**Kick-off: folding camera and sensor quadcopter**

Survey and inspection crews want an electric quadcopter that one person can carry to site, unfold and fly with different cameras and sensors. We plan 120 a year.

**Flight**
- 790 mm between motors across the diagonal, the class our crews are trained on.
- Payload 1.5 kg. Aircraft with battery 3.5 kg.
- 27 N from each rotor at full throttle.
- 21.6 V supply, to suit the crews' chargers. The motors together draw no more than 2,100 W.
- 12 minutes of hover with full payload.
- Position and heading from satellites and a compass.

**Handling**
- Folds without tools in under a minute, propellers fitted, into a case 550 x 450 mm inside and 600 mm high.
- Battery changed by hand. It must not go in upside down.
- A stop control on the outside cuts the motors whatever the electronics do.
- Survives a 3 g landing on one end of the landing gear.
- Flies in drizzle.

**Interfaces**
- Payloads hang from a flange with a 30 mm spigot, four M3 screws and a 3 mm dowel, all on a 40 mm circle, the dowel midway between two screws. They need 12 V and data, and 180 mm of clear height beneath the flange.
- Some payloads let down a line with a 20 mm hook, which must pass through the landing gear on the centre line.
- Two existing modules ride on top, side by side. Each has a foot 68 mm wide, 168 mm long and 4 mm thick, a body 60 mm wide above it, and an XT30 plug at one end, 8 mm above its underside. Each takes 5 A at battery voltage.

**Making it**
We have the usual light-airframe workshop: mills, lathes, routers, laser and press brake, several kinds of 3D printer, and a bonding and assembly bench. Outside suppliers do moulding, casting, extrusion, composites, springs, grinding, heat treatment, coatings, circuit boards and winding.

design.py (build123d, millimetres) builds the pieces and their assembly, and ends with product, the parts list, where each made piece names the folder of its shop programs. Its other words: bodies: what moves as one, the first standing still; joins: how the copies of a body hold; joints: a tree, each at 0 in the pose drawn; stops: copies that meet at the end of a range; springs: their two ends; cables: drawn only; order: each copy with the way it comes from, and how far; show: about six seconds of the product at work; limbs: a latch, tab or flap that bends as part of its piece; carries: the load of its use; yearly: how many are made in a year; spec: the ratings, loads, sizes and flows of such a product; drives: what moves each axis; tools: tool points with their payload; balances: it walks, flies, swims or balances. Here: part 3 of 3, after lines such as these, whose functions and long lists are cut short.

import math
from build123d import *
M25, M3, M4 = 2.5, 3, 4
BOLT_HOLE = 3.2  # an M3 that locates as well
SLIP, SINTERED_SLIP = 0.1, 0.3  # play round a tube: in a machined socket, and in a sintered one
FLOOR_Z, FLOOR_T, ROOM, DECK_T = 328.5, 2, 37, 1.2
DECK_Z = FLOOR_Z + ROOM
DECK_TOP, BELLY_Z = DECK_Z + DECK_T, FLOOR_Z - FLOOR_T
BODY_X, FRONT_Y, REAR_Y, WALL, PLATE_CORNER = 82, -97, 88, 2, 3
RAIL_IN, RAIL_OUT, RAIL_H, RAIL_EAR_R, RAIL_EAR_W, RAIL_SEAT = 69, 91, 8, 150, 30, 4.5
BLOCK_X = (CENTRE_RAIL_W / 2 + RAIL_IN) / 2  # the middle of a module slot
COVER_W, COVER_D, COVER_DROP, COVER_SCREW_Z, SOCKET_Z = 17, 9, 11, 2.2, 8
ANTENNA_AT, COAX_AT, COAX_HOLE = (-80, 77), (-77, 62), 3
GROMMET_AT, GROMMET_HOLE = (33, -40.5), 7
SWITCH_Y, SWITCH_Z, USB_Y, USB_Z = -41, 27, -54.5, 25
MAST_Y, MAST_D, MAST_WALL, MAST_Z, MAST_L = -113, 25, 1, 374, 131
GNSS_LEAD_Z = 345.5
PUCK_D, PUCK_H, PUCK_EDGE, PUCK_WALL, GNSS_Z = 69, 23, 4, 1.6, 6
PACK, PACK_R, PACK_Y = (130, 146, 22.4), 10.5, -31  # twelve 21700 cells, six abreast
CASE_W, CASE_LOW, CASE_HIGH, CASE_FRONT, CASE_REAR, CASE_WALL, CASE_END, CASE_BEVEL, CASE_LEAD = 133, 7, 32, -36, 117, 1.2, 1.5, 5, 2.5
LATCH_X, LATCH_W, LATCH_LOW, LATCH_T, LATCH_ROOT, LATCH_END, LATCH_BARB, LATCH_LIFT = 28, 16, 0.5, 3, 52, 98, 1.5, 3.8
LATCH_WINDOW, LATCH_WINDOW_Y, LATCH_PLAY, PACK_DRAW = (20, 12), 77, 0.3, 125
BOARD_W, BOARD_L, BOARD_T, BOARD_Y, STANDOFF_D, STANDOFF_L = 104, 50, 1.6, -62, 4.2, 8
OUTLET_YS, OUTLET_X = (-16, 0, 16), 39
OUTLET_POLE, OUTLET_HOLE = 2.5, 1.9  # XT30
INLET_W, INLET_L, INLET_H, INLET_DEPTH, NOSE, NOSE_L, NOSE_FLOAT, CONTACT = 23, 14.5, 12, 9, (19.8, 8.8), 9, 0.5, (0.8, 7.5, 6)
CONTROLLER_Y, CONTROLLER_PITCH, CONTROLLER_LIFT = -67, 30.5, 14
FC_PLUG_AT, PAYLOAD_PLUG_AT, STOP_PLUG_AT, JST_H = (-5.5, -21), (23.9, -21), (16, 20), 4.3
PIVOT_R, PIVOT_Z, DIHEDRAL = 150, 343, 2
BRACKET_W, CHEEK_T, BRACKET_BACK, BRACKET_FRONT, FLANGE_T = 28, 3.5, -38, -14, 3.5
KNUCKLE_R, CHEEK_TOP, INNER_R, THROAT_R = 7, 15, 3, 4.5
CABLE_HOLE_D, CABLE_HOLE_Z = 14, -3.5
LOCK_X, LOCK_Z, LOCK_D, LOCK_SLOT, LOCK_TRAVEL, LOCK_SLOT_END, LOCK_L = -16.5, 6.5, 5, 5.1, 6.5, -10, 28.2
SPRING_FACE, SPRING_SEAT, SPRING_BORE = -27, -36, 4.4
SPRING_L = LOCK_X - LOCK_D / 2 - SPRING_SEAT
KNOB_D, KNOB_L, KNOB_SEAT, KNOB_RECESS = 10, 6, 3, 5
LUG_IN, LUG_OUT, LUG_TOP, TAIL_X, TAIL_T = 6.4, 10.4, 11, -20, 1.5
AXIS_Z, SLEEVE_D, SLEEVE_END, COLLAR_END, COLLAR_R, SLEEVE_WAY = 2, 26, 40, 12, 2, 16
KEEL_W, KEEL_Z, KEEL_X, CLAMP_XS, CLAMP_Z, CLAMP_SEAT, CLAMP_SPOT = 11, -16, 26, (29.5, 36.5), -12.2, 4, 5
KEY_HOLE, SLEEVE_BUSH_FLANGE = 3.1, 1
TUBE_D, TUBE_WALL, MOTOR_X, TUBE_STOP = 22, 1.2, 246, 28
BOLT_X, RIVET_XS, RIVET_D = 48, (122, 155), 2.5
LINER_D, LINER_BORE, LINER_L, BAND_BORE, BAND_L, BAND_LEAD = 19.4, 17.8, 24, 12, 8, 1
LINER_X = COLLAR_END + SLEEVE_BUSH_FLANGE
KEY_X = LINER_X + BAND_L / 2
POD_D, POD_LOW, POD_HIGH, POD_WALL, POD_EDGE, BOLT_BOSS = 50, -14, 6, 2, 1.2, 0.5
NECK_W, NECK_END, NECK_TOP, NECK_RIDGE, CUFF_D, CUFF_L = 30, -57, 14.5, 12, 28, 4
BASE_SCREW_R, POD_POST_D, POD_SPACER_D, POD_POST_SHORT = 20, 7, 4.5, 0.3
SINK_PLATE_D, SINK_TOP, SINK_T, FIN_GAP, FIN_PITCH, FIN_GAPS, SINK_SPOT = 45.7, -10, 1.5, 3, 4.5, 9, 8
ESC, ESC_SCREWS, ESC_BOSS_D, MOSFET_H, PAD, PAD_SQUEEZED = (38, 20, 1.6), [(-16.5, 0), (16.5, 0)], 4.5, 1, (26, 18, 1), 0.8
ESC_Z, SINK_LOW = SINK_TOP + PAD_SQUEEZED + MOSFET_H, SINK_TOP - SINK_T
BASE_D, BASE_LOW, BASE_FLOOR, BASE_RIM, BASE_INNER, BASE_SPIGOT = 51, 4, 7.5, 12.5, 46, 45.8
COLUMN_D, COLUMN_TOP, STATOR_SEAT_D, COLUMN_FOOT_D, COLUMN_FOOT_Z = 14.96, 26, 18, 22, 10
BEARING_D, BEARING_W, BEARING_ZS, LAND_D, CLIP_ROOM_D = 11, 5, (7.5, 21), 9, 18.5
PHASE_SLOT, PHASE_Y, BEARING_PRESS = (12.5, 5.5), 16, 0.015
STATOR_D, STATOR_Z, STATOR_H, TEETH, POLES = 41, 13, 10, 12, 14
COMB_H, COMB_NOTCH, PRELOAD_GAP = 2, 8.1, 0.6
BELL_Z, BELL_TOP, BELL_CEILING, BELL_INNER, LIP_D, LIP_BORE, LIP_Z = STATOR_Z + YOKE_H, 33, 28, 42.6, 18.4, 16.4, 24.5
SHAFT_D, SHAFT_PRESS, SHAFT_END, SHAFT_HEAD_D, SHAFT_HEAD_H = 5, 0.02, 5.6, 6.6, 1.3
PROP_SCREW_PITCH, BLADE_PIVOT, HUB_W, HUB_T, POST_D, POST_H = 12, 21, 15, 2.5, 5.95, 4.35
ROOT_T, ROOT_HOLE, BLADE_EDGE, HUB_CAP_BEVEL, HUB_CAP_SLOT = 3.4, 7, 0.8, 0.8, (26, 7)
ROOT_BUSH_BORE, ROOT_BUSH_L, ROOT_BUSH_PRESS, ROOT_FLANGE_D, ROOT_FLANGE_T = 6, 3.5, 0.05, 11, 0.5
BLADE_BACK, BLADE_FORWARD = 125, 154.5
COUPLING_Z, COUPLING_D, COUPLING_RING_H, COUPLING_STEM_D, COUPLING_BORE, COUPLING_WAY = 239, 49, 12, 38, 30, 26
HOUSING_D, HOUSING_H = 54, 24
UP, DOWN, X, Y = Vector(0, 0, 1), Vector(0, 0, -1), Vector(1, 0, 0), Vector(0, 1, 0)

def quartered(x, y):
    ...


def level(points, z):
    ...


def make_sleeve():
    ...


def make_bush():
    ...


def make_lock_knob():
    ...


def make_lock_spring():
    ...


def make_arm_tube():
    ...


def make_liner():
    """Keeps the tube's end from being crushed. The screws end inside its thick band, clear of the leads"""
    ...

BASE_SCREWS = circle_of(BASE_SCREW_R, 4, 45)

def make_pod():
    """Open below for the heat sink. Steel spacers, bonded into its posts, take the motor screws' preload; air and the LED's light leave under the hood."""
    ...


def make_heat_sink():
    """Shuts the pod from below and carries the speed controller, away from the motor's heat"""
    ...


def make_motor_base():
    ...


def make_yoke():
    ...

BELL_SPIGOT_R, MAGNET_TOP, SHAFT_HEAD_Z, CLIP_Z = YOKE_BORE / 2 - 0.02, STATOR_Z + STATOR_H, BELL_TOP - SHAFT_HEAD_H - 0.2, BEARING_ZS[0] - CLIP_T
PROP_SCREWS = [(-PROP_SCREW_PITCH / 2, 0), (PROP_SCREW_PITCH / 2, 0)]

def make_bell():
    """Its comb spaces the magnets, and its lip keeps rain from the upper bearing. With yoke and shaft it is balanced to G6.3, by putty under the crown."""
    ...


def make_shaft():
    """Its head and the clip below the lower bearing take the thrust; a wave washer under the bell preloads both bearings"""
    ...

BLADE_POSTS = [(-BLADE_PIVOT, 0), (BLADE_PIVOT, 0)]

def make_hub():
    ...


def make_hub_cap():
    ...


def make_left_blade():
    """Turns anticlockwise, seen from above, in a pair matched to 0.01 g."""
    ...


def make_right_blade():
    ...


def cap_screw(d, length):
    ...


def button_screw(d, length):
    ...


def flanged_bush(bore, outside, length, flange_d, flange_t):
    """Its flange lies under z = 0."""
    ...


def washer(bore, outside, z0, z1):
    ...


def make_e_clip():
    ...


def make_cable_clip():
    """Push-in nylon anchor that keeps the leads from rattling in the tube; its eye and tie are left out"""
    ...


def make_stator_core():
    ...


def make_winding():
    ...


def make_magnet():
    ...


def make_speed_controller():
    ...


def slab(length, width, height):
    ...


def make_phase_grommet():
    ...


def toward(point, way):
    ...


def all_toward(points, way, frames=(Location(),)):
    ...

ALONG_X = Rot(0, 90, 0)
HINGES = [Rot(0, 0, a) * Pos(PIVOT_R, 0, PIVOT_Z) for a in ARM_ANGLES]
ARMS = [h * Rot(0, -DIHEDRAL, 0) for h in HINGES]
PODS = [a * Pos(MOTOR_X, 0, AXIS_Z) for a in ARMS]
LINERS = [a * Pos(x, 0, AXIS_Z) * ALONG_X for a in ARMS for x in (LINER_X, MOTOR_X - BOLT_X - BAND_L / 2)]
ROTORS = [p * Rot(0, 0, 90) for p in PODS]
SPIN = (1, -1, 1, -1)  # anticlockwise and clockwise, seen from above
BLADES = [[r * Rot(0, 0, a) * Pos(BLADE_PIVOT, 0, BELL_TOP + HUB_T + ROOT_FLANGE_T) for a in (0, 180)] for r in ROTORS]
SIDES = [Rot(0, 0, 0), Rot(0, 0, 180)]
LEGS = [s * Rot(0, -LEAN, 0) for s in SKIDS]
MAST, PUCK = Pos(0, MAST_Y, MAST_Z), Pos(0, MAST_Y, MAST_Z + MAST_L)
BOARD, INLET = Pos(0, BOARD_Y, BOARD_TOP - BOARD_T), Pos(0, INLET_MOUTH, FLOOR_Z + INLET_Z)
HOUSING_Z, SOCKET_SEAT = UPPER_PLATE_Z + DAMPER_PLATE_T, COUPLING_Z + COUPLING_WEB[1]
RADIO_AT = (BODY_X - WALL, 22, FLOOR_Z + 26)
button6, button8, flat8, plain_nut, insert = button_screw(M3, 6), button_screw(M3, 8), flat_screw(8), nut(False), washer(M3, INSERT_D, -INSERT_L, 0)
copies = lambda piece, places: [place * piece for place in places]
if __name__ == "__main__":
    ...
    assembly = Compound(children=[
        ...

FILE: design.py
        *copies(make_lock_knob(), [h * toward((LOCK_X, s * LOCK_L / 2, LOCK_Z), s * Y) for h in HINGES for s in (-1, 1)]),  # Lock knob
        *copies(cap_screw(M25, 8), [h * toward((LOCK_X, s * (LOCK_L / 2 + KNOB_SEAT), LOCK_Z), s * Y) for h in HINGES for s in (-1, 1)]),  # Knob screw
        *copies(make_lock_spring(), all_toward([(SPRING_SEAT, 0, LOCK_Z)], X, HINGES)),  # Lock spring
        *copies(make_sleeve(), ARMS),  # Sleeve
        *copies(make_bush(), [a * toward((0, s * LUG_IN, 0), s * Y) for a in ARMS for s in (-1, 1)]),  # Bush
        *copies(cap_screw(M25, 10), all_toward([(x, CLAMP_SEAT, CLAMP_Z) for x in CLAMP_XS], Y, ARMS)),  # Sleeve screw
        *copies(button6, all_toward([(KEY_X, 0, AXIS_Z - SLEEVE_D / 2)], DOWN, ARMS)),  # Key screw
        *copies(flanged_bush(SLEEVE_WAY - 2, SLEEVE_WAY - SLIP, LINER_X - KNUCKLE_R, SLEEVE_WAY + 2, SLEEVE_BUSH_FLANGE), all_toward([(COLLAR_END, 0, AXIS_Z)], -X, ARMS)),  # Sleeve bush
        *copies(make_arm_tube(), [a * Pos(COLLAR_END, 0, AXIS_Z) * ALONG_X for a in ARMS]),  # Arm tube
        *copies(make_liner(), LINERS),  # Liner
        *copies(flanged_bush(BAND_BORE - 1.4, BAND_BORE - SLIP, BAND_L, BAND_BORE + 3, 0.8), all_toward([(0, 0, BAND_L)], DOWN, LINERS)),  # Liner bush
        *copies(make_cable_clip(), all_toward([(COLLAR_END + x, 0, AXIS_Z - TUBE_D / 2) for x in RIVET_XS], DOWN, ARMS)),  # Cable clip
        *copies(make_pod(), PODS),  # Pod
        *copies(button8, [p * toward((-BOLT_X, 0, z), way) for p in PODS for z, way in ((NECK_TOP, UP), (POD_LOW - BOLT_BOSS, DOWN))]),  # Pod bolt
        *copies(washer(BOLT_HOLE, POD_SPACER_D, 0, BASE_LOW - SINK_TOP), all_toward(level(BASE_SCREWS, SINK_TOP), UP, PODS)),  # Pod spacer
        *copies(make_heat_sink(), PODS),  # Heat sink
        *copies(make_speed_controller(), [p * Pos(0, 0, ESC_Z) for p in PODS]),  # Speed controller
        *copies(slab(*PAD), [p * Pos(0, 0, SINK_TOP) for p in PODS]),  # Thermal pad
        *copies(button_screw(M25, 5), all_toward(level(ESC_SCREWS, ESC_Z + ESC[2]), UP, PODS)),  # Sink screw
        *copies(make_motor_base(), PODS),  # Motor base
        *copies(make_phase_grommet(), [p * Pos(0, PHASE_Y, BASE_LOW) for p in PODS]),  # Phase grommet
        *copies(button_screw(M3, 20), all_toward(level(BASE_SCREWS, SINK_LOW), DOWN, PODS)),  # Motor screw
        *copies(washer(7.3, BEARING_D, 0, BEARING_W), [p * Pos(0, 0, z) for p in PODS for z in BEARING_ZS]),  # Bearing outer ring
        *copies(washer(SHAFT_D, 6.9, 0, BEARING_W), [p * Pos(0, 0, z) for p in PODS for z in BEARING_ZS]),  # Bearing inner ring
        *copies(make_stator_core(), [p * Pos(0, 0, STATOR_Z) for p in PODS]),  # Stator core
        *copies(make_winding(), [p * Pos(0, 0, STATOR_Z) for p in PODS]),  # Stator winding
        *copies(make_yoke(), ROTORS),  # Yoke
        *copies(make_magnet(), [r * Rot(0, 0, 360 * k / POLES) * Pos(0, 0, STATOR_Z) for r in ROTORS for k in range(POLES)]),  # Magnet
        *copies(make_bell(), ROTORS),  # Bell
        *copies(make_shaft(), ROTORS),  # Shaft
        *copies(make_e_clip(), [r * Pos(0, 0, CLIP_Z) for r in ROTORS]),  # Shaft clip
        *copies(washer(5.2, 7, -0.15, PRELOAD_GAP), [r * Pos(0, 0, COLUMN_TOP) for r in ROTORS]),  # Bearing washer
        *copies(make_hub(), [r * Pos(0, 0, BELL_TOP) for r in ROTORS]),  # Hub
        *copies(flat8, all_toward(level(PROP_SCREWS, BELL_TOP + HUB_T), UP, ROTORS)),  # Hub screw
        *copies(make_left_blade(), BLADES[0] + BLADES[2]),  # Left blade
        *copies(make_right_blade(), BLADES[1] + BLADES[3]),  # Right blade
        *copies(flanged_bush(ROOT_BUSH_BORE, ROOT_HOLE + ROOT_BUSH_PRESS, ROOT_BUSH_L, ROOT_FLANGE_D, ROOT_FLANGE_T), [b for pair in BLADES for b in pair]),  # Blade bush
        *copies(washer(6.2, 12.5, -0.15, POST_H - ROOT_FLANGE_T - ROOT_T), [b * Pos(0, 0, ROOT_T) for pair in BLADES for b in pair]),  # Blade washer
        *copies(make_hub_cap(), [r * Pos(0, 0, BELL_TOP + HUB_T + POST_H) for r in ROTORS]),  # Hub cap
        *copies(flat8, all_toward(level(BLADE_POSTS, BELL_TOP + 2 * HUB_T + POST_H), UP, ROTORS)),  # Blade screw
    ])


# ---------------------------------------------------------------- product
def made(name, material, finish):
    return name, {"folder": name.lower().replace(" ", "_"), "material": material, "finish": finish}


def bought(name, what, finish, material, grams, **more):
    return name, {"bought": what, "finish": finish, "material": material, "grams": grams, **more}


def standard(what, finish, *names):
    return [(name, {"bought": what, "finish": finish}) for name in names]


def thread(male, z0, z1, d=M3, pitch=0.5):
    return {"male": male, "d": d, "pitch": pitch, "from": [0, 0, z0], "to": [0, 0, z1]}


NYLON, PLATE, AL6, AL7 = "#1c1c1d plastic", "#222224 plastic", "aluminium 6061-T6", "aluminium 7075-T6"
BLACK, RED, CHARCOAL, DARK_STEEL = "#131314 anodised", "#a8201a anodised", "#1e1e20 anodised", "blackened steel"
STATOR = "wound stator 4110, 12 slots, 340 rpm/V, 21.6 V, 360 W lasting and 550 W for 30 s, for a frameless outrunner motor"
BATTERY = "lithium-ion battery pack 6S2P of 21700 cells, 21.6 V 10 Ah, 60 A lasting and 150 A peak, with protection board, thermistor and floating blade socket"
BLADE_PLUG = "right-angle blade battery plug, 5 mm pitch, two blades a pole, 70 A lasting and 140 A peak"
PIECES = dict([
    *[made(n, AL7, CHARCOAL) for n in ("Floor", "Deck")],
    *[made(n, "phenolic laminate", PLATE) for n in ("Lower plate", "Upper plate", "Brace fork", "Brace middle")],
    *[made(n, "PA12", NYLON) for n in ("Right wall", "Left wall", "Front wall", "Right rail", "Left rail", "Centre rail", "Socket block", "Socket cover", "Antenna cap", "Tray",
                                      "Battery case", "Door", "Mast foot", "Puck base", "Puck lid", "Cage", "Plug housing", "Tee", "Skid clamp", "Pod")],
    *[made(n, AL6, CHARCOAL) for n in ("Mast", "Arm tube")],
    *[made(n, AL7, BLACK) for n in ("Bracket", "Sleeve")],
    *[made(n, AL7, "#77787c anodised") for n in ("Hub", "Hub cap")],
    *[made(n, AL6, BLACK) for n in ("Leg mount", "Ferrule", "Ring", "Heat sink")],
    *[made(n, AL6, RED) for n in ("Red spacer", "Lock knob")],
    *[made(n, AL6, "aluminium") for n in ("Motor base", "Liner")],
    *[made(n, "stainless steel 420", "stainless steel") for n in ("Pivot pin", "Lock pin", "Shaft")],
    *[made(n, "PA6-GF30", "#303032 plastic") for n in ("Left blade", "Right blade")],
    made("Coupling", AL6, "#4a4a4d anodised"),
    made("Bell", AL7, "aluminium"),
    made("Yoke", "mild steel S235", DARK_STEEL),
    made("Bush", "phosphor bronze", "bronze"),
    made("Lock spring", "stainless steel 304", "stainless steel"),

    made("Skid cap", "rubber EPDM", "#a82820 plastic"),
    made("Power board", "FR4", "green"),  # its main tracks in double copper
    *standard("INSERT M3x4", "brass", "Wall insert", "Deck insert", "Tray insert", "Foot insert", "Mast insert", "Cage insert"),
    *standard("STANDOFF M3x8", "steel", "Board standoff"),
    *standard("ISO7380 M3x6", DARK_STEEL, "Wall screw", "Post screw", "Deck screw", "Tray screw", "Board screw", "Controller screw", "Mount screw", "Mast screw", "Cage screw",
              "Plate screw", "Bracket screw", "Key screw"),
    *standard("ISO7380 M3x5", DARK_STEEL, "Top screw"),
    *standard("ISO7380 M3x8", DARK_STEEL, "Foot screw", "Brace screw"),
    *standard("ISO7380 M3x10", DARK_STEEL, "Rail screw"),
    *standard("ISO7380 M3x20", DARK_STEEL, "Fork screw"),
    *standard("ISO7380 M3x20", "stainless steel", "Motor screw"),
    *standard("ISO7380 M3x8", "brass", "Pod bolt"),
    *standard("ISO4762 M3x45", "stainless steel", "Spacer screw"),
    *standard("ISO7380 M4x16", "brass", "Leg screw"),
    *standard("ISO7380 M2.5x6", DARK_STEEL, "Ring screw"),
    *standard("ISO7380 M2.5x5", DARK_STEEL, "Sink screw"),
    *standard("ISO10642 M3x8", DARK_STEEL, "Hub screw", "Blade screw"),
    *standard("ISO4762 M2.5x8", DARK_STEEL, "Knob screw"),
    *standard("ISO4762 M2.5x10", "stainless steel", "Sleeve screw"),
    *standard("ISO4762 M3x10", DARK_STEEL, "Coupling screw"),
    *standard("ISO4762 M3x16", "stainless steel", "Tee screw"),
    *standard("TAPPING 2.2x9.5", DARK_STEEL, "Cover screw", "Puck screw"),
    *standard("ISO4032 M3", "stainless steel", "Fork nut", "Brace nut"),
    *standard("ISO10511 M3", "stainless steel", "Pivot nut", "Tee nut"),
    *standard("DIN6799 3.2", DARK_STEEL, "Shaft clip"),
    *standard("ISO2338 2.5x30", "stainless steel", "Lock stem"),
    *standard("BEARING 685", "steel", "Bearing outer ring", "Bearing inner ring"),
    bought("Leg tube", "roll-wrapped carbon tube 22 x 20, cut to 292", "#1e1e20 plastic", "carbon fibre laminate", 30),
    bought("Skid tube", "roll-wrapped carbon tube 12 x 8, cut to 384", "#1e1e20 plastic", "carbon fibre laminate", 37),
    bought("Safety button", "sealed latching stop switch M8 x 0.75, 30 V 0.5 A", "black plastic", "brass", 3, threads=[thread(True, 0, -10, 8, 0.75)]),
    bought("Button nut", "panel nut M8 x 0.75", "steel", "brass", 0.6, threads=[thread(False, 0, 2, 8, 0.75)]),
    *[bought(n, "panel nut M12 x 1", "steel", "brass", 2, threads=[thread(False, 0, 3, 12, 1)]) for n in ("Socket nut", "USB nut")],
    bought("USB socket", "sealed USB-C panel socket M12 x 1 with its lead, 5 V", "black plastic", "PA6", 3, threads=[thread(True, 0, -12, 12, 1)]),
    bought("Stator core", STATOR, "steel", "electrical steel", 46),
    bought("Stator winding", STATOR, "copper", "copper", 26),
    bought("Magnet", "N45SH arc magnet 45 x 42 x 10, 20 degrees", "chrome", "neodymium", 0.85),
    bought("Speed controller", "brushless speed controller 6S 40 A, its current limit set to 24 A, with navigation LED", "#14304f plastic", "FR4", 14),
    bought("Thermal pad", "insulating thermal gap pad 26 x 18 x 1", "#8fa3b5 plastic", "silicone", 1),
    bought("Pod spacer", "round spacer 3.2 x 4.5 x 14", "stainless steel", "stainless steel 303", 0.86),
    bought("Cable clip", "push-in nylon cable clip for a 2.5 mm hole", "black plastic", "PA6", 0.1),
    bought("Battery", BATTERY, "#2b3f66 plastic", "lithium cells", 895),
    bought("Battery socket", BATTERY, "black plastic", "PA6", 5),
    bought("Door pad", "self-adhesive foam pad 20 x 16 x 3", "dark grey plastic", "foam", 0.1),  # squeezed to 2 and drawn 2.6 thick
    bought("Deck pad", "self-adhesive foam strip 70 x 10 x 7 with a slip film", "dark grey plastic", "foam", 0.6),  # squeezed to 5, it holds the battery down in its V ways
    bought("Battery plug", BLADE_PLUG, "black plastic", "PA6", 4),
    bought("Battery pin", BLADE_PLUG, "brass", "copper", 0.3),
    bought("Cable bush", "flanged nylon cable bush for a 14 mm hole", "black plastic", "PA6", 0.2),
    bought("Sleeve bush", "flanged nylon cable bush for a 16 mm hole", "black plastic", "PA6", 0.4),
    bought("Liner bush", "flanged nylon cable bush for a 12 mm hole", "black plastic", "PA6", 0.25),
    bought("Pivot roller", "PTFE tube 4 x 5, cut to 12.2", "white plastic", "PTFE", 0.2),
    bought("Phase grommet", "oval rubber grommet 12.5 x 5.5", "black rubber", "rubber", 0.2),
    bought("Bearing washer", "three-turn crest-to-crest wave spring washer 5.2 x 7 x 0.12, 1 free, 8 N at 0.6", "stainless steel", "stainless spring steel 301", 0.05, flexible=True),  # drawn flat
    bought("Blade washer", "curved spring washer 6.2 x 12.5 x 0.3, 0.8 free, 24 N at 0.45", "stainless steel", "stainless spring steel 301", 0.22, flexible=True),  # drawn flat
    bought("Blade bush", "flanged polymer plain bearing 6 x 7 x 3.5, flange 11 x 0.5", "dark grey plastic", "PA6-GF30", 0.1),
    bought("Outlet", "XT30PW board socket with its lead's plug, 30 A peak", "#e0b020 plastic", "PA6", 2.5),
    bought("Module socket", "XT30U-F socket, 30 A peak", "black plastic", "PA6", 1),
    bought("Flight controller", "flight controller 5 V 2 W, 30.5 mm pattern, two IMUs and barometer", "#3a3a3e plastic", "FR4", 22),
    bought("Controller damper", "silicone vibration mount 6 x 14, two M3 inserts", "#3060b0 plastic", "silicone", 1,
           threads=[thread(False, 0, 5.5), thread(False, CONTROLLER_LIFT, CONTROLLER_LIFT - 5.5)]),
    bought("Telemetry radio", "telemetry radio module 868 MHz 5 V 0.5 W", "#2a5a35 plastic", "FR4", 8),
    bought("Receiver", "radio control receiver 2.4 GHz 5 V 0.3 W", "#2a5a35 plastic", "FR4", 4),
    bought("Antenna", "helical antenna 868 MHz", "copper", "copper", 1.5),
    bought("GNSS module", "GNSS and compass module with patch antenna 5 V 0.3 W", "#2a5a35 plastic", "FR4", 24),
    bought("Payload damper", "silicone gimbal damper ball 14 x 11", "black rubber", "silicone", 1.7),
    bought("Payload socket", "blind-mate panel socket with M12 x 1 mounting thread and a flat, 8 sprung poles, 12 V 2 A and data", "steel", "brass", 9, threads=[thread(True, 0, -14, 12, 1)]),
    bought("Grommet", "rubber grommet 4.4 x 7 x 2", "black rubber", "rubber", 0.2),
    bought("Coax grommet", "rubber grommet 1.4 x 3 x 1.2", "black rubber", "rubber", 0.03),
])
FOUR = range(4)


def named(piece, first, last=None):
    return [f"{piece}-{n}" for n in range(first, (last or first) + 1)]


def of(k, *pieces):
    """The copies on the k-th arm or leg; a piece is its name, or its name and its count on each."""
    counts = [(p, 1) if isinstance(p, str) else p for p in pieces]
    return [copy for piece, n in counts for copy in named(piece, k * n + 1, k * n + n)]


def one(k, piece):
    return f"{piece}-{k + 1}"


def blade(k, j):
    return f"{'Left' if SPIN[k] > 0 else 'Right'} blade-{k // 2 * 2 + j + 1}"


def spot(frame, *point):
    return [round(v, 3) for v in (frame * Pos(*point)).position]


def heading(frame, *way):
    return [round(v, 5) for v in ((frame * Pos(*way)).position - frame.position).normalized()]


BODIES = {"frame": ["Floor-1"], "battery": ["Battery case-1", "Battery-1", "Battery socket-1", "Door-1", *named("Door pad", 1, 2)]}
LIMBS = [{"name": f"{side} latch", "of": "Battery case-1", "at": [s * LATCH_X, LATCH_ROOT, FLOOR_Z + LATCH_LOW + LATCH_T / 2], "axis": [1, 0, 0], "range": [0, LATCH_LIFT],
          "box": [[s * LATCH_X - LATCH_W, LATCH_ROOT + 1, -2 * LATCH_BARB], [s * LATCH_X + LATCH_W, LATCH_END + 1, CASE_LOW - 1]]} for side, s in (("left", -1), ("right", 1))]
JOINTS = [{"name": "battery", "type": "slide", "on": "frame", "moves": "battery", "at": [0, PACK_Y, FLOOR_Z + CASE_LOW], "axis": [0, 1, 0], "range": [0, PACK_DRAW], "comes_out": True,
           "after": {limb["name"]: LATCH_LIFT for limb in LIMBS}, "holds_by": ["Battery case-1", "Floor-1"]}]
STOPS, SPRINGS, DRIVES = [{"joint": "battery", "at": 0, "between": ["Battery case-1", "Tray-1"]}], [], []
# The inserts are knurled and set hot
# Every machine screw without a locknut takes thread locker; it is listed as no join
JOINS = [
    *[[c, host, "press"] for host, copies in {
        "Front wall-1": named("Wall insert", 1, 6), "Centre rail-1": named("Deck insert", 1, 3), "Socket block-1": named("Deck insert", 4, 5),
        "Socket block-2": named("Deck insert", 6, 7), "Tray-1": named("Tray insert", 1, 4), "Power board-1": named("Board standoff", 1, 4),
        "Mast foot-1": named("Foot insert", 1, 4) + ["Mast insert-1"], "Puck base-1": ["Mast insert-2"], "Cage-1": named("Cage insert", 1, 8)}.items() for c in copies],
    *[[c, "Power board-1", "solder"] for c in ["Battery plug-1", *named("Outlet", 1, 6)]],
    *[[one(k, "Module socket"), one(k, "Socket block"), "glue"] for k in (0, 1)],
    ["Antenna cap-1", "Left rail-1", "glue"], ["Antenna-1", "Antenna cap-1", "glue"], *[[c, "Door-1", "glue"] for c in [*named("Door pad", 1, 2), "Battery case-1"]],
    ["Battery-1", "Battery case-1", "glue"], *[[c, "Deck-1", "glue"] for c in named("Deck pad", 1, 2)],
    ["Telemetry radio-1", "Left wall-1", "glue"], ["Receiver-1", "Right wall-1", "glue"], ["Grommet-1", "Floor-1", "snap"], ["Coax grommet-1", "Deck-1", "snap"],
    *[[c, plate, "snap"] for c in named("Payload damper", 1, 8) for plate in ("Lower plate-1", "Upper plate-1")],
]
for k in (0, 1):
    JOINS += [[one(k, "Leg tube"), one(k, "Ferrule"), "glue"], [one(k, "Tee"), one(k, "Leg tube"), "clamp"], [one(k, "Tee"), one(k, "Skid tube"), "glue"],
              *[[c, one(k, "Skid tube"), "clamp"] for c in of(k, ("Skid clamp", 2))], *[[c, one(k, "Skid tube"), "press"] for c in of(k, ("Skid cap", 2))]]
for k in FOUR:
    n, hinge, pod = k + 1, HINGES[k], PODS[k]
    BODIES[f"lock {n}"] = of(k, "Lock pin", "Lock stem", ("Lock knob", 2), ("Knob screw", 2))
    BODIES[f"arm {n}"] = of(k, "Sleeve", ("Bush", 2), "Sleeve bush", ("Sleeve screw", 2), "Key screw", "Arm tube", ("Liner", 2), ("Liner bush", 2), ("Cable clip", 2), "Pod",
                            ("Pod bolt", 2), ("Pod spacer", 4), "Heat sink", "Speed controller", "Thermal pad", ("Sink screw", 2), "Motor base", "Phase grommet", ("Motor screw", 4),
                            ("Bearing outer ring", 2), "Stator core", "Stator winding")
    BODIES[f"rotor {n}"] = of(k, "Bell", "Yoke", ("Magnet", POLES), "Shaft", "Shaft clip", "Bearing washer", ("Bearing inner ring", 2), "Hub", ("Hub screw", 2), "Hub cap",
                              ("Blade screw", 2), ("Blade washer", 2))
    JOINS += [*[[c, one(k, "Sleeve"), "press"] for c in of(k, ("Bush", 2))], [one(k, "Sleeve"), one(k, "Arm tube"), "clamp"],
              *[[c, one(k, "Arm tube"), "glue"] for c in of(k, ("Liner", 2), "Pod")], *[[c, one(k, "Arm tube"), "snap"] for c in of(k, ("Cable clip", 2))],
              [one(k, "Cable bush"), one(k, "Bracket"), "glue"], [one(k, "Phase grommet"), one(k, "Motor base"), "snap"],
              *[[bush, liner, "glue"] for bush, liner in zip(of(k, ("Liner bush", 2)), of(k, ("Liner", 2)))],
              [one(k, "Sleeve bush"), one(k, "Sleeve"), "glue"], [one(k, "Lock stem"), one(k, "Lock pin"), "glue"], *[[c, one(k, "Pod"), "glue"] for c in of(k, ("Pod spacer", 4))],
              [one(k, "Thermal pad"), one(k, "Heat sink"), "glue"], *[[c, one(k, "Motor base"), "press"] for c in of(k, ("Bearing outer ring", 2))],
              [one(k, "Stator core"), one(k, "Motor base"), "glue"], *[[c, one(k, "Yoke"), "glue"] for c in of(k, ("Magnet", POLES), "Bell")],
              [one(k, "Bell"), one(k, "Shaft"), "press"]]
    JOINTS += [
        {"name": f"lock {n}", "type": "slide", "on": "frame", "moves": f"lock {n}", "at": spot(hinge, LOCK_X, 0, LOCK_Z), "axis": heading(hinge, -1, 0, 0), "range": [0, LOCK_TRAVEL]},
        {"name": f"fold {n}", "type": "hinge", "on": "frame", "moves": f"arm {n}", "at": spot(hinge, 0, 0, 0), "axis": heading(hinge, 0, 1, 0), "range": [0, 90 + DIHEDRAL],
         "after": {f"lock {n}": LOCK_TRAVEL}, "holds_by": of(k, "Lock pin", "Sleeve")},
        {"name": f"rotor {n}", "type": "hinge", "on": f"arm {n}", "moves": f"rotor {n}", "at": spot(pod, 0, 0, STATOR_Z), "axis": heading(pod, 0, 0, SPIN[k])}]
    # The wedge stops the pin, which seats up to 2.5 either way as the pieces come out. With the arm folded it runs 5 further, under the heel
    STOPS += [{"joint": f"lock {n}", "at": 0, "between": of(k, "Lock pin", "Sleeve")}, {"joint": f"lock {n}", "at": LOCK_TRAVEL, "between": of(k, "Lock pin", "Bracket")},
              *[{"joint": f"fold {n}", "at": at, "between": of(k, "Sleeve", "Bracket")} for at in (0, 90 + DIHEDRAL)]]
    SPRINGS.append({"copy": one(k, "Lock spring"), "from": ["frame", spot(hinge, SPRING_SEAT, 0, LOCK_Z)], "to": [f"lock {n}", spot(hinge, SPRING_SEAT + SPRING_L, 0, LOCK_Z)]})
    # 340 rpm/V gives 0.028 N m an ampere: 14 A lasting, 24 A at the controller's limit, and 7,300 rpm unloaded at 21.6 V
    # The propeller gives 12.6 N at 4,100 rpm and 0.31 N m, which hovers 5.1 kg, and 27 N at 6,000 rpm and 0.67 N m, where full throttle settles by itself
    DRIVES.append({"joint": f"rotor {n}", "by": of(k, "Stator core", "Yoke"), "rated": 0.4, "peak": 0.67, "speed": 44000})
    for j, side in enumerate("ab"):
        BODIES[f"blade {n}{side}"] = [blade(k, j), one(2 * k + j, "Blade bush")]
        JOINS.append([*BODIES[f"blade {n}{side}"], "press"])
        JOINTS.append({"name": f"blade {n}{side}", "type": "hinge", "on": f"rotor {n}", "moves": f"blade {n}{side}", "at": spot(BLADES[k][j], 0, 0, ROOT_T / 2),
                       "axis": heading(pod, 0, 0, SPIN[k]), "range": [-BLADE_BACK, BLADE_FORWARD], "holds_by": [f"Blade washer-{2 * k + j + 1}", blade(k, j)]})
        STOPS += [{"joint": f"blade {n}{side}", "at": at, "between": [blade(k, j), one(k, piece)]} for at, piece in ((-BLADE_BACK, "Hub"), (BLADE_FORWARD, "Shaft"))]


# Supply rails, all from the battery (21.6 V, 10 Ah, 150 A peak) through its blade plug (140 A peak) and the power board's current sensor:
#   21.6 V, 4 x 24 A peak, through the motor switch: an XT30 outlet and two 16 AWG leads to each speed controller, three 18 AWG phase leads on to its stator
#   21.6 V, 2 x 5 A, each behind a 7 A fuse: an XT30 outlet and two 20 AWG leads to each module socket
#   12 V, 1 A: regulator on the power board, payload lead to the payload socket, which has a data lead from the flight controller too
#   5 V, 1 A: regulator on the power board, six-core lead to the flight controller, which feeds GNSS module, radio and receiver, and has a lead to the USB socket
# The flight controller drives each speed controller by a signal lead, and caps the motors together at 2,100 W. The stop button opens the motor switch, four MOSFETs, whatever the controllers do;
# the radio's stop command cuts the signals, and drawing the battery isolates the aircraft. All leads are insulated, and neither frame nor hinges carry current.
# The rotors have no brakes or encoders.
def lead(d, finish, *points):
    return {"d": d, "finish": finish, "through": list(points)}


def via(body, frame, point, way):
    return [body, spot(frame, *point), heading(frame, *way)]


def inside(point, way):
    return via("frame", Location(), point, way)


def along_arm(k, y, z):
    """Through the bracket and abreast under the pivot's roller, then down the tube to the controller. A fold pushes 10 mm of lead back into the body."""
    arm = f"arm {k + 1}"
    return [via("frame", HINGES[k], (BRACKET_BACK - 1, y, z), (1, 0, 0)), via("frame", HINGES[k], (-20, y, -1.5), (1, 0, -0.25)),
            via(arm, ARMS[k], (KNUCKLE_R, y, -1.2), (1, 0, 0.9)), via(arm, ARMS[k], (SLEEVE_END, y, AXIS_Z), (1, 0, 0)),
            via(arm, PODS[k], (-BOLT_X + 10, y, -1), (1, 0, 0)), via(arm, PODS[k], (-11, y, ESC_Z + 5), (1, 0, 0))]


def on_floor(x, y, z, *way):
    return inside((x, y, FLOOR_Z + z), way)


def to_payload(aside):
    x, y = GROMMET_AT
    return [on_floor(x, y + aside, 6, 0, 0, -1), on_floor(x, y + aside, -FLOOR_T - 2, 0, 0, -1), inside((aside, aside, HOUSING_Z + HOUSING_H), DOWN), inside((aside, aside, SOCKET_SEAT + 3), DOWN)]


CABLES, OUTLET_END, OUTLET_Z, FC_Z = [], OUTLET_X + 26, STANDOFF_L + 2.6, STANDOFF_L + CONTROLLER_LIFT + 4.5
LANE, CHANNEL, POLE_FINISHES = 2.7, 76, ((1, "red rubber"), (-1, "black rubber"))
for k, (sx, sy) in enumerate(quartered(1, 1)):
    # The rear outlets feed the front arms and the middle ones the rear arms, which leaves each lead a bow of slack. Plus is at -Y on the right and +Y on the left
    row = BOARD_Y + OUTLET_YS[1 if sy > 0 else 2]
    for pole, finish in POLE_FINISHES:
        y, outer = row - sx * pole * OUTLET_POLE, sx * sy * pole
        x, z = sx * (CHANNEL + 1.7 * outer), OUTLET_Z + 2.9 * sy
        way = [on_floor(sx * OUTLET_END, y, OUTLET_Z, sx, 0, 0), on_floor(x, row + sy * 11.3, z, 0, sy, sy * 0.3)]
        way += [on_floor(x, 20, OUTLET_Z - 4, 0, 1, 0), on_floor(x - sx * 1.5, 62, OUTLET_Z, 0, 1, 0)] if sy > 0 else [on_floor(x - sx * 1.4, -68.7, OUTLET_Z - 2.5, sx * 0.05, -1, 0.4)]
        CABLES.append(lead(3, finish, *way, *along_arm(k, -pole * LANE, CABLE_HOLE_Z - 0.8)))
    way = [on_floor(sx * 19, CONTROLLER_Y + (6 if sy > 0 else -2), FC_Z, sx, 0, 0)]
    way += [on_floor(sx * 71, -36, OUTLET_Z + 7, 0, 1, -0.2), on_floor(sx * 74, 58, OUTLET_Z + 4, 0, 1, 0)] if sy > 0 else [on_floor(sx * 62, -64, OUTLET_Z + 7, sx, -0.3, -0.3)]
    CABLES.append(lead(2, "white rubber", *way, *along_arm(k, 0, CABLE_HOLE_Z + 1.5)))
    for x in (-2.4, 0, 2.4):
        arm, z = f"arm {k + 1}", ESC_Z + 4.5
        CABLES.append(lead(2.3, "black rubber", via(arm, PODS[k], (9.5, x - 5.5, z), -X), via(arm, PODS[k], (x, 4, z), Y), via(arm, PODS[k], (x, PHASE_Y - 7.5, z), Y),
                           via(arm, PODS[k], (x, PHASE_Y, z + 7.5), UP), via(arm, PODS[k], (x, PHASE_Y, STATOR_Z - 2.2), UP)))
for s in (-1, 1):
    for pole, finish in POLE_FINISHES:
        x, y = s * BLOCK_X + pole * 4.3, BOARD_Y + OUTLET_YS[0] - s * pole * OUTLET_POLE
        CABLES.append(lead(1.6, finish, on_floor(s * OUTLET_END, y, OUTLET_Z, s, 0, 0), on_floor(s * (OUTLET_END + 5.5), y, OUTLET_Z + 5.5, 0, 0, 1),
                           on_floor(s * (OUTLET_END - 6), y, ROOM - 8, -s, 0, 0.3), on_floor(x, FRONT_Y + 4, ROOM - 5.5, 0, -1, 0), on_floor(x, FRONT_Y, ROOM - 5.5, 0, -1, 0),
                           inside((x, FRONT_Y - 6.5, DECK_TOP + 1.2), UP), inside((x, FRONT_Y, DECK_TOP + SOCKET_Z), Y)))
LOOP_Z = GNSS_LEAD_Z - FLOOR_Z
CABLES += [
    # The GNSS lead loops under the flight controller, so that the front wall can be held off while it is plugged in
    lead(2.2, "black rubber", on_floor(19, CONTROLLER_Y - 10, FC_Z, 1, 0, 0), on_floor(34, CONTROLLER_Y - 10, FC_Z - 1, 1, 0, -0.2), on_floor(42, CONTROLLER_Y - 2.5, FC_Z - 5, 0, 1, -0.4),
         on_floor(34, CONTROLLER_Y + 5, LOOP_Z, -1, 0, 0), on_floor(14, CONTROLLER_Y + 5, LOOP_Z, -1, 0, 0), on_floor(3, CONTROLLER_Y - 6, LOOP_Z, 0, -1, 0),
         on_floor(0, FRONT_Y, LOOP_Z, 0, -1, 0), inside((0, MAST_Y, GNSS_LEAD_Z + 16), UP), via("frame", PUCK, (0, 0, GNSS_Z - 3), UP)),
    lead(2, "grey rubber", via("frame", BOARD, (*FC_PLUG_AT, BOARD_T + JST_H), UP), on_floor(FC_PLUG_AT[0], CONTROLLER_Y - 8.5, FC_Z - 7, 0, 1, 0),
         on_floor(FC_PLUG_AT[0], CONTROLLER_Y + 6, FC_Z - 7, 0, 1, 0)),
    lead(2.2, "black rubber", via("frame", BOARD, (*PAYLOAD_PLUG_AT, BOARD_T + JST_H), UP), on_floor(PAYLOAD_PLUG_AT[0], CONTROLLER_Y - 7, FC_Z - 5, 0, 1, 0),
         on_floor(GROMMET_AT[0] - 3, GROMMET_AT[1] - 12, FC_Z - 5, 0.3, 1, 0), *to_payload(-0.8)),
    lead(1.2, "grey rubber", on_floor(9, CONTROLLER_Y + 19, FC_Z, 0, 1, 0), on_floor(18, GROMMET_AT[1] + 1.5, FC_Z, 1, 0, 0), *to_payload(1.4)),
    lead(2, "grey rubber", on_floor(-19, CONTROLLER_Y + 10, FC_Z, -1, 0, 0), inside((3 - RADIO_AT[0], -30, RADIO_AT[2]), Y), inside((3 - RADIO_AT[0], RADIO_AT[1] - 17, RADIO_AT[2]), Y)),
    lead(2, "grey rubber", on_floor(19, CONTROLLER_Y + 2, FC_Z, 1, 0, 0), on_floor(60, USB_Y - 7, FC_Z + 6, 1, 0.5, 0.2), on_floor(71, SWITCH_Y, ROOM - 3, 0, 1, 0),
         inside((RADIO_AT[0] - 3, RADIO_AT[1] - 13, RADIO_AT[2]), Y)),
    lead(2.2, "black rubber", on_floor(19, CONTROLLER_Y + 10, FC_Z, 1, 0, 0), on_floor(45, USB_Y, USB_Z + 3, 1, 0, 0), on_floor(BODY_X - 12, USB_Y, USB_Z, 1, 0, 0)),
    *[lead(1.2, finish, via("frame", BOARD, (STOP_PLUG_AT[0] + 0.65 * pole, STOP_PLUG_AT[1], BOARD_T + JST_H), UP), on_floor(32, SWITCH_Y - 2.5, SWITCH_Z + 3 - pole, 1, 0, 0),
           on_floor(BODY_X - 19, SWITCH_Y, SWITCH_Z - 2 * pole, 1, 0, 0)) for pole, finish in POLE_FINISHES],
    lead(1.2, "black rubber", inside((-77, RADIO_AT[1] + 17, RADIO_AT[2]), Y), inside((-77, 52, RADIO_AT[2]), Y), inside((*COAX_AT, DECK_Z - 1), UP),
         inside((*COAX_AT, DECK_TOP + 0.5), UP), inside((-77.8, 66.2, DECK_TOP + 4.6), (-0.2, 1, 0)), inside((-79, 72, DECK_TOP + 4.6), (-0.2, 1, 0)),
         inside((*ANTENNA_AT, DECK_TOP + RAIL_H + 3), UP)),
]


def put(copies, way=None, travel=0, frame=Location(), **more):
    step = {"put": [copies] if isinstance(copies, str) else copies, **more}
    return {**step, "from": heading(frame, *way), "travel": travel} if way else step


def group(name, *steps):
    return {"group": name, "steps": list(steps)}


def arm_steps(k):
    n, hinge, arm, pod = k + 1, HINGES[k], ARMS[k], PODS[k]
    bushes, liners, bolts, knobs, knob_screws = (of(k, (p, 2)) for p in ("Bush", "Liner", "Pod bolt", "Lock knob", "Knob screw"))
    bearings = list(zip(of(k, ("Bearing outer ring", 2)), of(k, ("Bearing inner ring", 2))))
    clip_way = [[6 * v for v in heading(ROTORS[k], -1, 0, 0)], [10 * v for v in heading(pod, 0, 0, -1)]]
    return [
        group(f"bell {n}", put(one(k, "Bell")), put(one(k, "Yoke"), DOWN, 10, pod), put(of(k, ("Magnet", POLES)), DOWN, 15, pod), put(one(k, "Shaft"), UP, 40, pod),
              put(one(k, "Bearing washer"), DOWN, 25, pod)),
        group(f"motor {n}", put(one(k, "Motor base")), put(one(k, "Phase grommet"), DOWN, 8, pod), put(list(bearings[0]), DOWN, 12, pod), put(list(bearings[1]), UP, 10, pod),
              put(of(k, "Stator core", "Stator winding"), UP, 20, pod), put(f"@bell {n}", UP, 30, pod), put(one(k, "Shaft clip"), path=clip_way)),
        group(f"sink {n}", put(one(k, "Heat sink")), put(one(k, "Thermal pad"), UP, 8, pod), put(one(k, "Speed controller"), UP, 12, pod), put(of(k, ("Sink screw", 2)), UP, 15, pod)),
        *[group(liner.lower(), put(liner), put(bush, X, 25, arm)) for liner, bush in zip(liners, of(k, ("Liner bush", 2)))],
        group(f"tube {n}", put(one(k, "Arm tube")), put(f"@{liners[0].lower()}", -X, 35, arm), put(f"@{liners[1].lower()}", X, 35, arm), put(of(k, ("Cable clip", 2)), DOWN, 8, arm),
              put(one(k, "Pod"), X, 40, arm), put(bolts[0], UP, 15, arm), put(bolts[1], DOWN, 15, arm), put(of(k, ("Pod spacer", 4)), UP, 25, arm),
              put(f"@motor {n}", UP, 15, arm), put(f"@sink {n}", DOWN, 25, arm), put(of(k, ("Motor screw", 4)), DOWN, 25, arm)),
        group(f"sleeve {n}", put(one(k, "Sleeve")), put(bushes[0], -Y, 10, arm), put(bushes[1], Y, 10, arm), put(one(k, "Sleeve bush"), X, 40, arm), put(one(k, "Pivot roller"), DOWN, 20, arm)),
        group(f"arm {n}", put(one(k, "Bracket")), put(one(k, "Cable bush"), -X, 8, hinge), put(one(k, "Lock spring"), X, 45, hinge), put(f"@sleeve {n}", X, 30, hinge), put(one(k, "Pivot pin"), Y, 40, hinge),
              put(one(k, "Pivot nut"), -Y, 10, hinge), put(one(k, "Lock pin"), Y, 35, hinge), put(one(k, "Lock stem"), -X, 30, hinge), put(knobs[0], -Y, 10, hinge), put(knobs[1], Y, 10, hinge),
              put(knob_screws[0], -Y, 15, hinge), put(knob_screws[1], Y, 15, hinge), put(f"@tube {n}", X, 35, arm), put(one(k, "Key screw"), DOWN, 15, arm),
              put(of(k, ("Sleeve screw", 2)), Y, 20, arm))]


def propeller_steps(k):
    pod = PODS[k]
    return [*[group(f"blade {k + 1}{side}", put(blade(k, j)), put(one(2 * k + j, "Blade bush"), DOWN, 8, pod)) for j, side in enumerate("ab")],
            put(one(k, "Hub"), UP, 15, pod), put(of(k, ("Hub screw", 2)), UP, 15, pod), *[put(f"@blade {k + 1}{side}", UP, 15, pod) for side in "ab"],
            put(of(k, ("Blade washer", 2)), UP, 10, pod), put(one(k, "Hub cap"), UP, 10, pod), put(of(k, ("Blade screw", 2)), UP, 15, pod)]


def leg_steps(k):
    leg, (near, far), caps = LEGS[k], of(k, ("Skid clamp", 2)), of(k, ("Skid cap", 2))
    return [
        group(f"ferrule {k + 1}", put(one(k, "Leg tube")), put(one(k, "Ferrule"), UP, 35, leg)),
        group(f"leg {k + 1}", put(one(k, "Tee")), put(one(k, "Skid tube"), Y, 260, leg),
              put(near, -Y, 150, leg), put(far, Y, 150, leg), put(caps[0], -Y, 35, leg), put(caps[1], Y, 35, leg), put(f"@ferrule {k + 1}", UP, 30, leg),
              put(of(k, ("Tee screw", 2)), -Y, 60, leg), put(of(k, ("Tee nut", 2)), Y, 60, leg))]


# Each speed controller's leads are fed down its tube, and its phase leads plugged in, while the heat sink hangs below the pod. The body's leads are plugged in
# before the deck goes on, and the GNSS lead before the puck's lid and the front wall do. They have no step of their own
ORDER = [
    *[step for k in FOUR for step in arm_steps(k)], *leg_steps(0), *leg_steps(1),
    group("cage", put("Cage-1"), put(named("Cage insert", 1, 4), UP, 8), put(named("Cage insert", 5, 8), DOWN, 8)),
    group("tray", put("Tray-1"), put(named("Tray insert", 1, 4), DOWN, 8)),
    group("power", put("Power board-1"), put(named("Board standoff", 1, 4), DOWN, 10), put(["Battery plug-1", *named("Battery pin", 1, 4)], UP, 10), put(named("Outlet", 1, 6), UP, 10),
          put(named("Controller damper", 1, 4), UP, 15),
          put(named("Controller screw", 1, 4), DOWN, 10), put("Flight controller-1", UP, 10), put(named("Controller screw", 5, 8), UP, 15)),
    group("foot", put("Mast foot-1"), put(named("Foot insert", 1, 4), Y, 8), put("Mast insert-1", -Y, 8)),
    group("puck", put("Puck base-1"), put("Mast insert-2", Y, 8), put("GNSS module-1", UP, 10), put("Puck lid-1", UP, 20), put(named("Puck screw", 1, 4), DOWN, 25)),
    group("front", put("Front wall-1"), put(named("Wall insert", 1, 4), DOWN, 8), put(named("Wall insert", 5, 6), UP, 8), put("@foot", -Y, 10), put(named("Foot screw", 1, 4), Y, 12),
          put("Mast-1", UP, 25), put("Mast screw-1", -Y, 10), put("@puck", UP, 25), put("Mast screw-2", Y, 10)),
    group("left", put("Left wall-1"), put("Telemetry radio-1", X, 10)),
    group("right", put("Right wall-1"), put("Receiver-1", -X, 10), put("Safety button-1", X, 25), put("Button nut-1", -X, 20), put("USB socket-1", X, 20), put("USB nut-1", -X, 20)),
    group("rail", put("Centre rail-1"), put(named("Deck insert", 1, 3), DOWN, 8)),
    *[group(f"block {k + 1}", put(one(k, "Socket block")), put(named("Deck insert", 4 + 2 * k, 5 + 2 * k), DOWN, 8), put(one(k, "Module socket"), Y, 18)) for k in (0, 1)],
    group("deck", put("Deck-1"), put("@rail", UP, 10), put("@block 1", UP, 10), put("@block 2", UP, 10), put(named("Deck screw", 1, 7), DOWN, 10),
          put(named("Deck pad", 1, 2), DOWN, 10), put("Coax grommet-1", UP, 8)),
    group("antenna", put("Antenna cap-1"), put("Antenna-1", DOWN, 20)),
    group("coupling", put("Coupling-1"), put("Payload socket-1", UP, 35), put("Socket nut-1", DOWN, 20)),
    group("payload", put("Upper plate-1"), put("@coupling", DOWN, 10), put("Plug housing-1", UP, 10), put(named("Coupling screw", 1, 4), UP, 35),
          put(named("Payload damper", 1, 8), DOWN, 10), put("Lower plate-1", DOWN, 25)),
    group("door", put("Door-1"), put(named("Door pad", 1, 2), -Y, 8)),
    group("battery", put("Battery case-1"), put(["Battery-1", "Battery socket-1"], Y, 170), put("@door", Y, 10)),
    put("Floor-1"), put("Grommet-1", UP, 8), put("@cage", DOWN, 10), put(named("Cage screw", 1, 4), UP, 12),
    put(named("Leg mount", 1, 2), DOWN, 10), put(named("Mount screw", 1, 4), UP, 12), put("@tray", UP, 30), put(named("Tray screw", 1, 4), DOWN, 10),
    *[step for k in FOUR for step in (put(f"@arm {k + 1}", UP, 40), put(of(k, ("Bracket screw", 4)), DOWN, 10))],
    put("@power", UP, 35), put(named("Board screw", 1, 4), DOWN, 10), put("@left", UP, 45), put("@right", UP, 45),
    put(named("Red spacer", 1, 4), UP, 40), put("@deck", UP, 40), put(named("Spacer screw", 1, 4), UP, 50), put(named("Top screw", 1, 16), UP, 10), put(["Left rail-1", "Right rail-1"], UP, 15),
    put(named("Rail screw", 1, 4), UP, 20), put("@antenna", UP, 10), put("@front", -Y, 20), put(named("Wall screw", 1, 4), DOWN, 10), put(named("Post screw", 1, 2), UP, 10),
    put(named("Socket cover", 1, 2), -Y, 20), put(named("Cover screw", 1, 2), -Y, 20),
    put("@payload", DOWN, 50), put(named("Plate screw", 1, 4), DOWN, 10),
    *[step for k in (0, 1) for step in (put(f"@leg {k + 1}", DOWN, 25, LEGS[k]), put(one(k, "Leg screw"), -Y, 20, LEGS[k]))],
    *[put(one(k, "Brace fork"), path=[[0, 0, 3], [60 * v for v in heading(SIDES[k], -1, 0, 0.4)]]) for k in (0, 1)],
    put(named("Fork nut", 1, 4), DOWN, 10), put(named("Fork screw", 1, 4), UP, 25),
    group("middle", put("Brace middle-1"), put("Ring-1", UP, 10), put(named("Ring screw", 1, 4), DOWN, 10)), put("@middle", DOWN, 20),
    put(named("Brace screw", 1, 4), UP, 12), put(named("Brace nut", 1, 4), DOWN, 8),
    put("@battery", Y, PACK_DRAW + NOSE_L + 5),
    *[step for k in FOUR for step in propeller_steps(k)],
]


def all_arms(joint, value):
    return {f"{joint} {k + 1}": value for k in FOUR}


def all_blades(angle):
    return {f"blade {k + 1}{side}": s * SPIN[k] * angle for k in FOUR for side, s in (("a", 1), ("b", -1))}


product = {
    "name": "Modular folding quadcopter, 790 mm",
    "yearly": 120,
    "pieces": PIECES,
    "bodies": BODIES,
    "joins": JOINS,
    "joints": JOINTS,
    "limbs": LIMBS,
    "stops": STOPS,
    "springs": SPRINGS,
    "drives": DRIVES,
    "tools": [{"on": "Coupling-1", "at": [0, 0, COUPLING_Z], "payload_kg": 1.5}],
    "balances": True,
    "cables": CABLES,
    "order": ORDER,
    "show": [
        {"move": all_arms("rotor", 1800), "seconds": 3, "steady": True},
        {"move": {**all_blades(90), **all_arms("lock", LOCK_TRAVEL)}, "seconds": 0.7},
        {"move": all_arms("fold", 90), "seconds": 1.1},
        {"move": all_arms("fold", 0), "seconds": 1.1},
        {"move": {**all_blades(0), **all_arms("lock", 0)}, "seconds": 0.7},
    ],
    "carries": [{"on": ["Coupling-1"], "newtons": 15}],
    "spec": {"grams": 3500, "volts": 21.6, "watts": 2100, "size": [None, None, MAST_Z + MAST_L + PUCK_H],
             "loads": [{"on": one(k, "Hub"), "newtons": 27, "way": heading(PODS[k], 0, 0, 1), "at": spot(PODS[k], 0, 0, BELL_TOP)} for k in FOUR]},
}
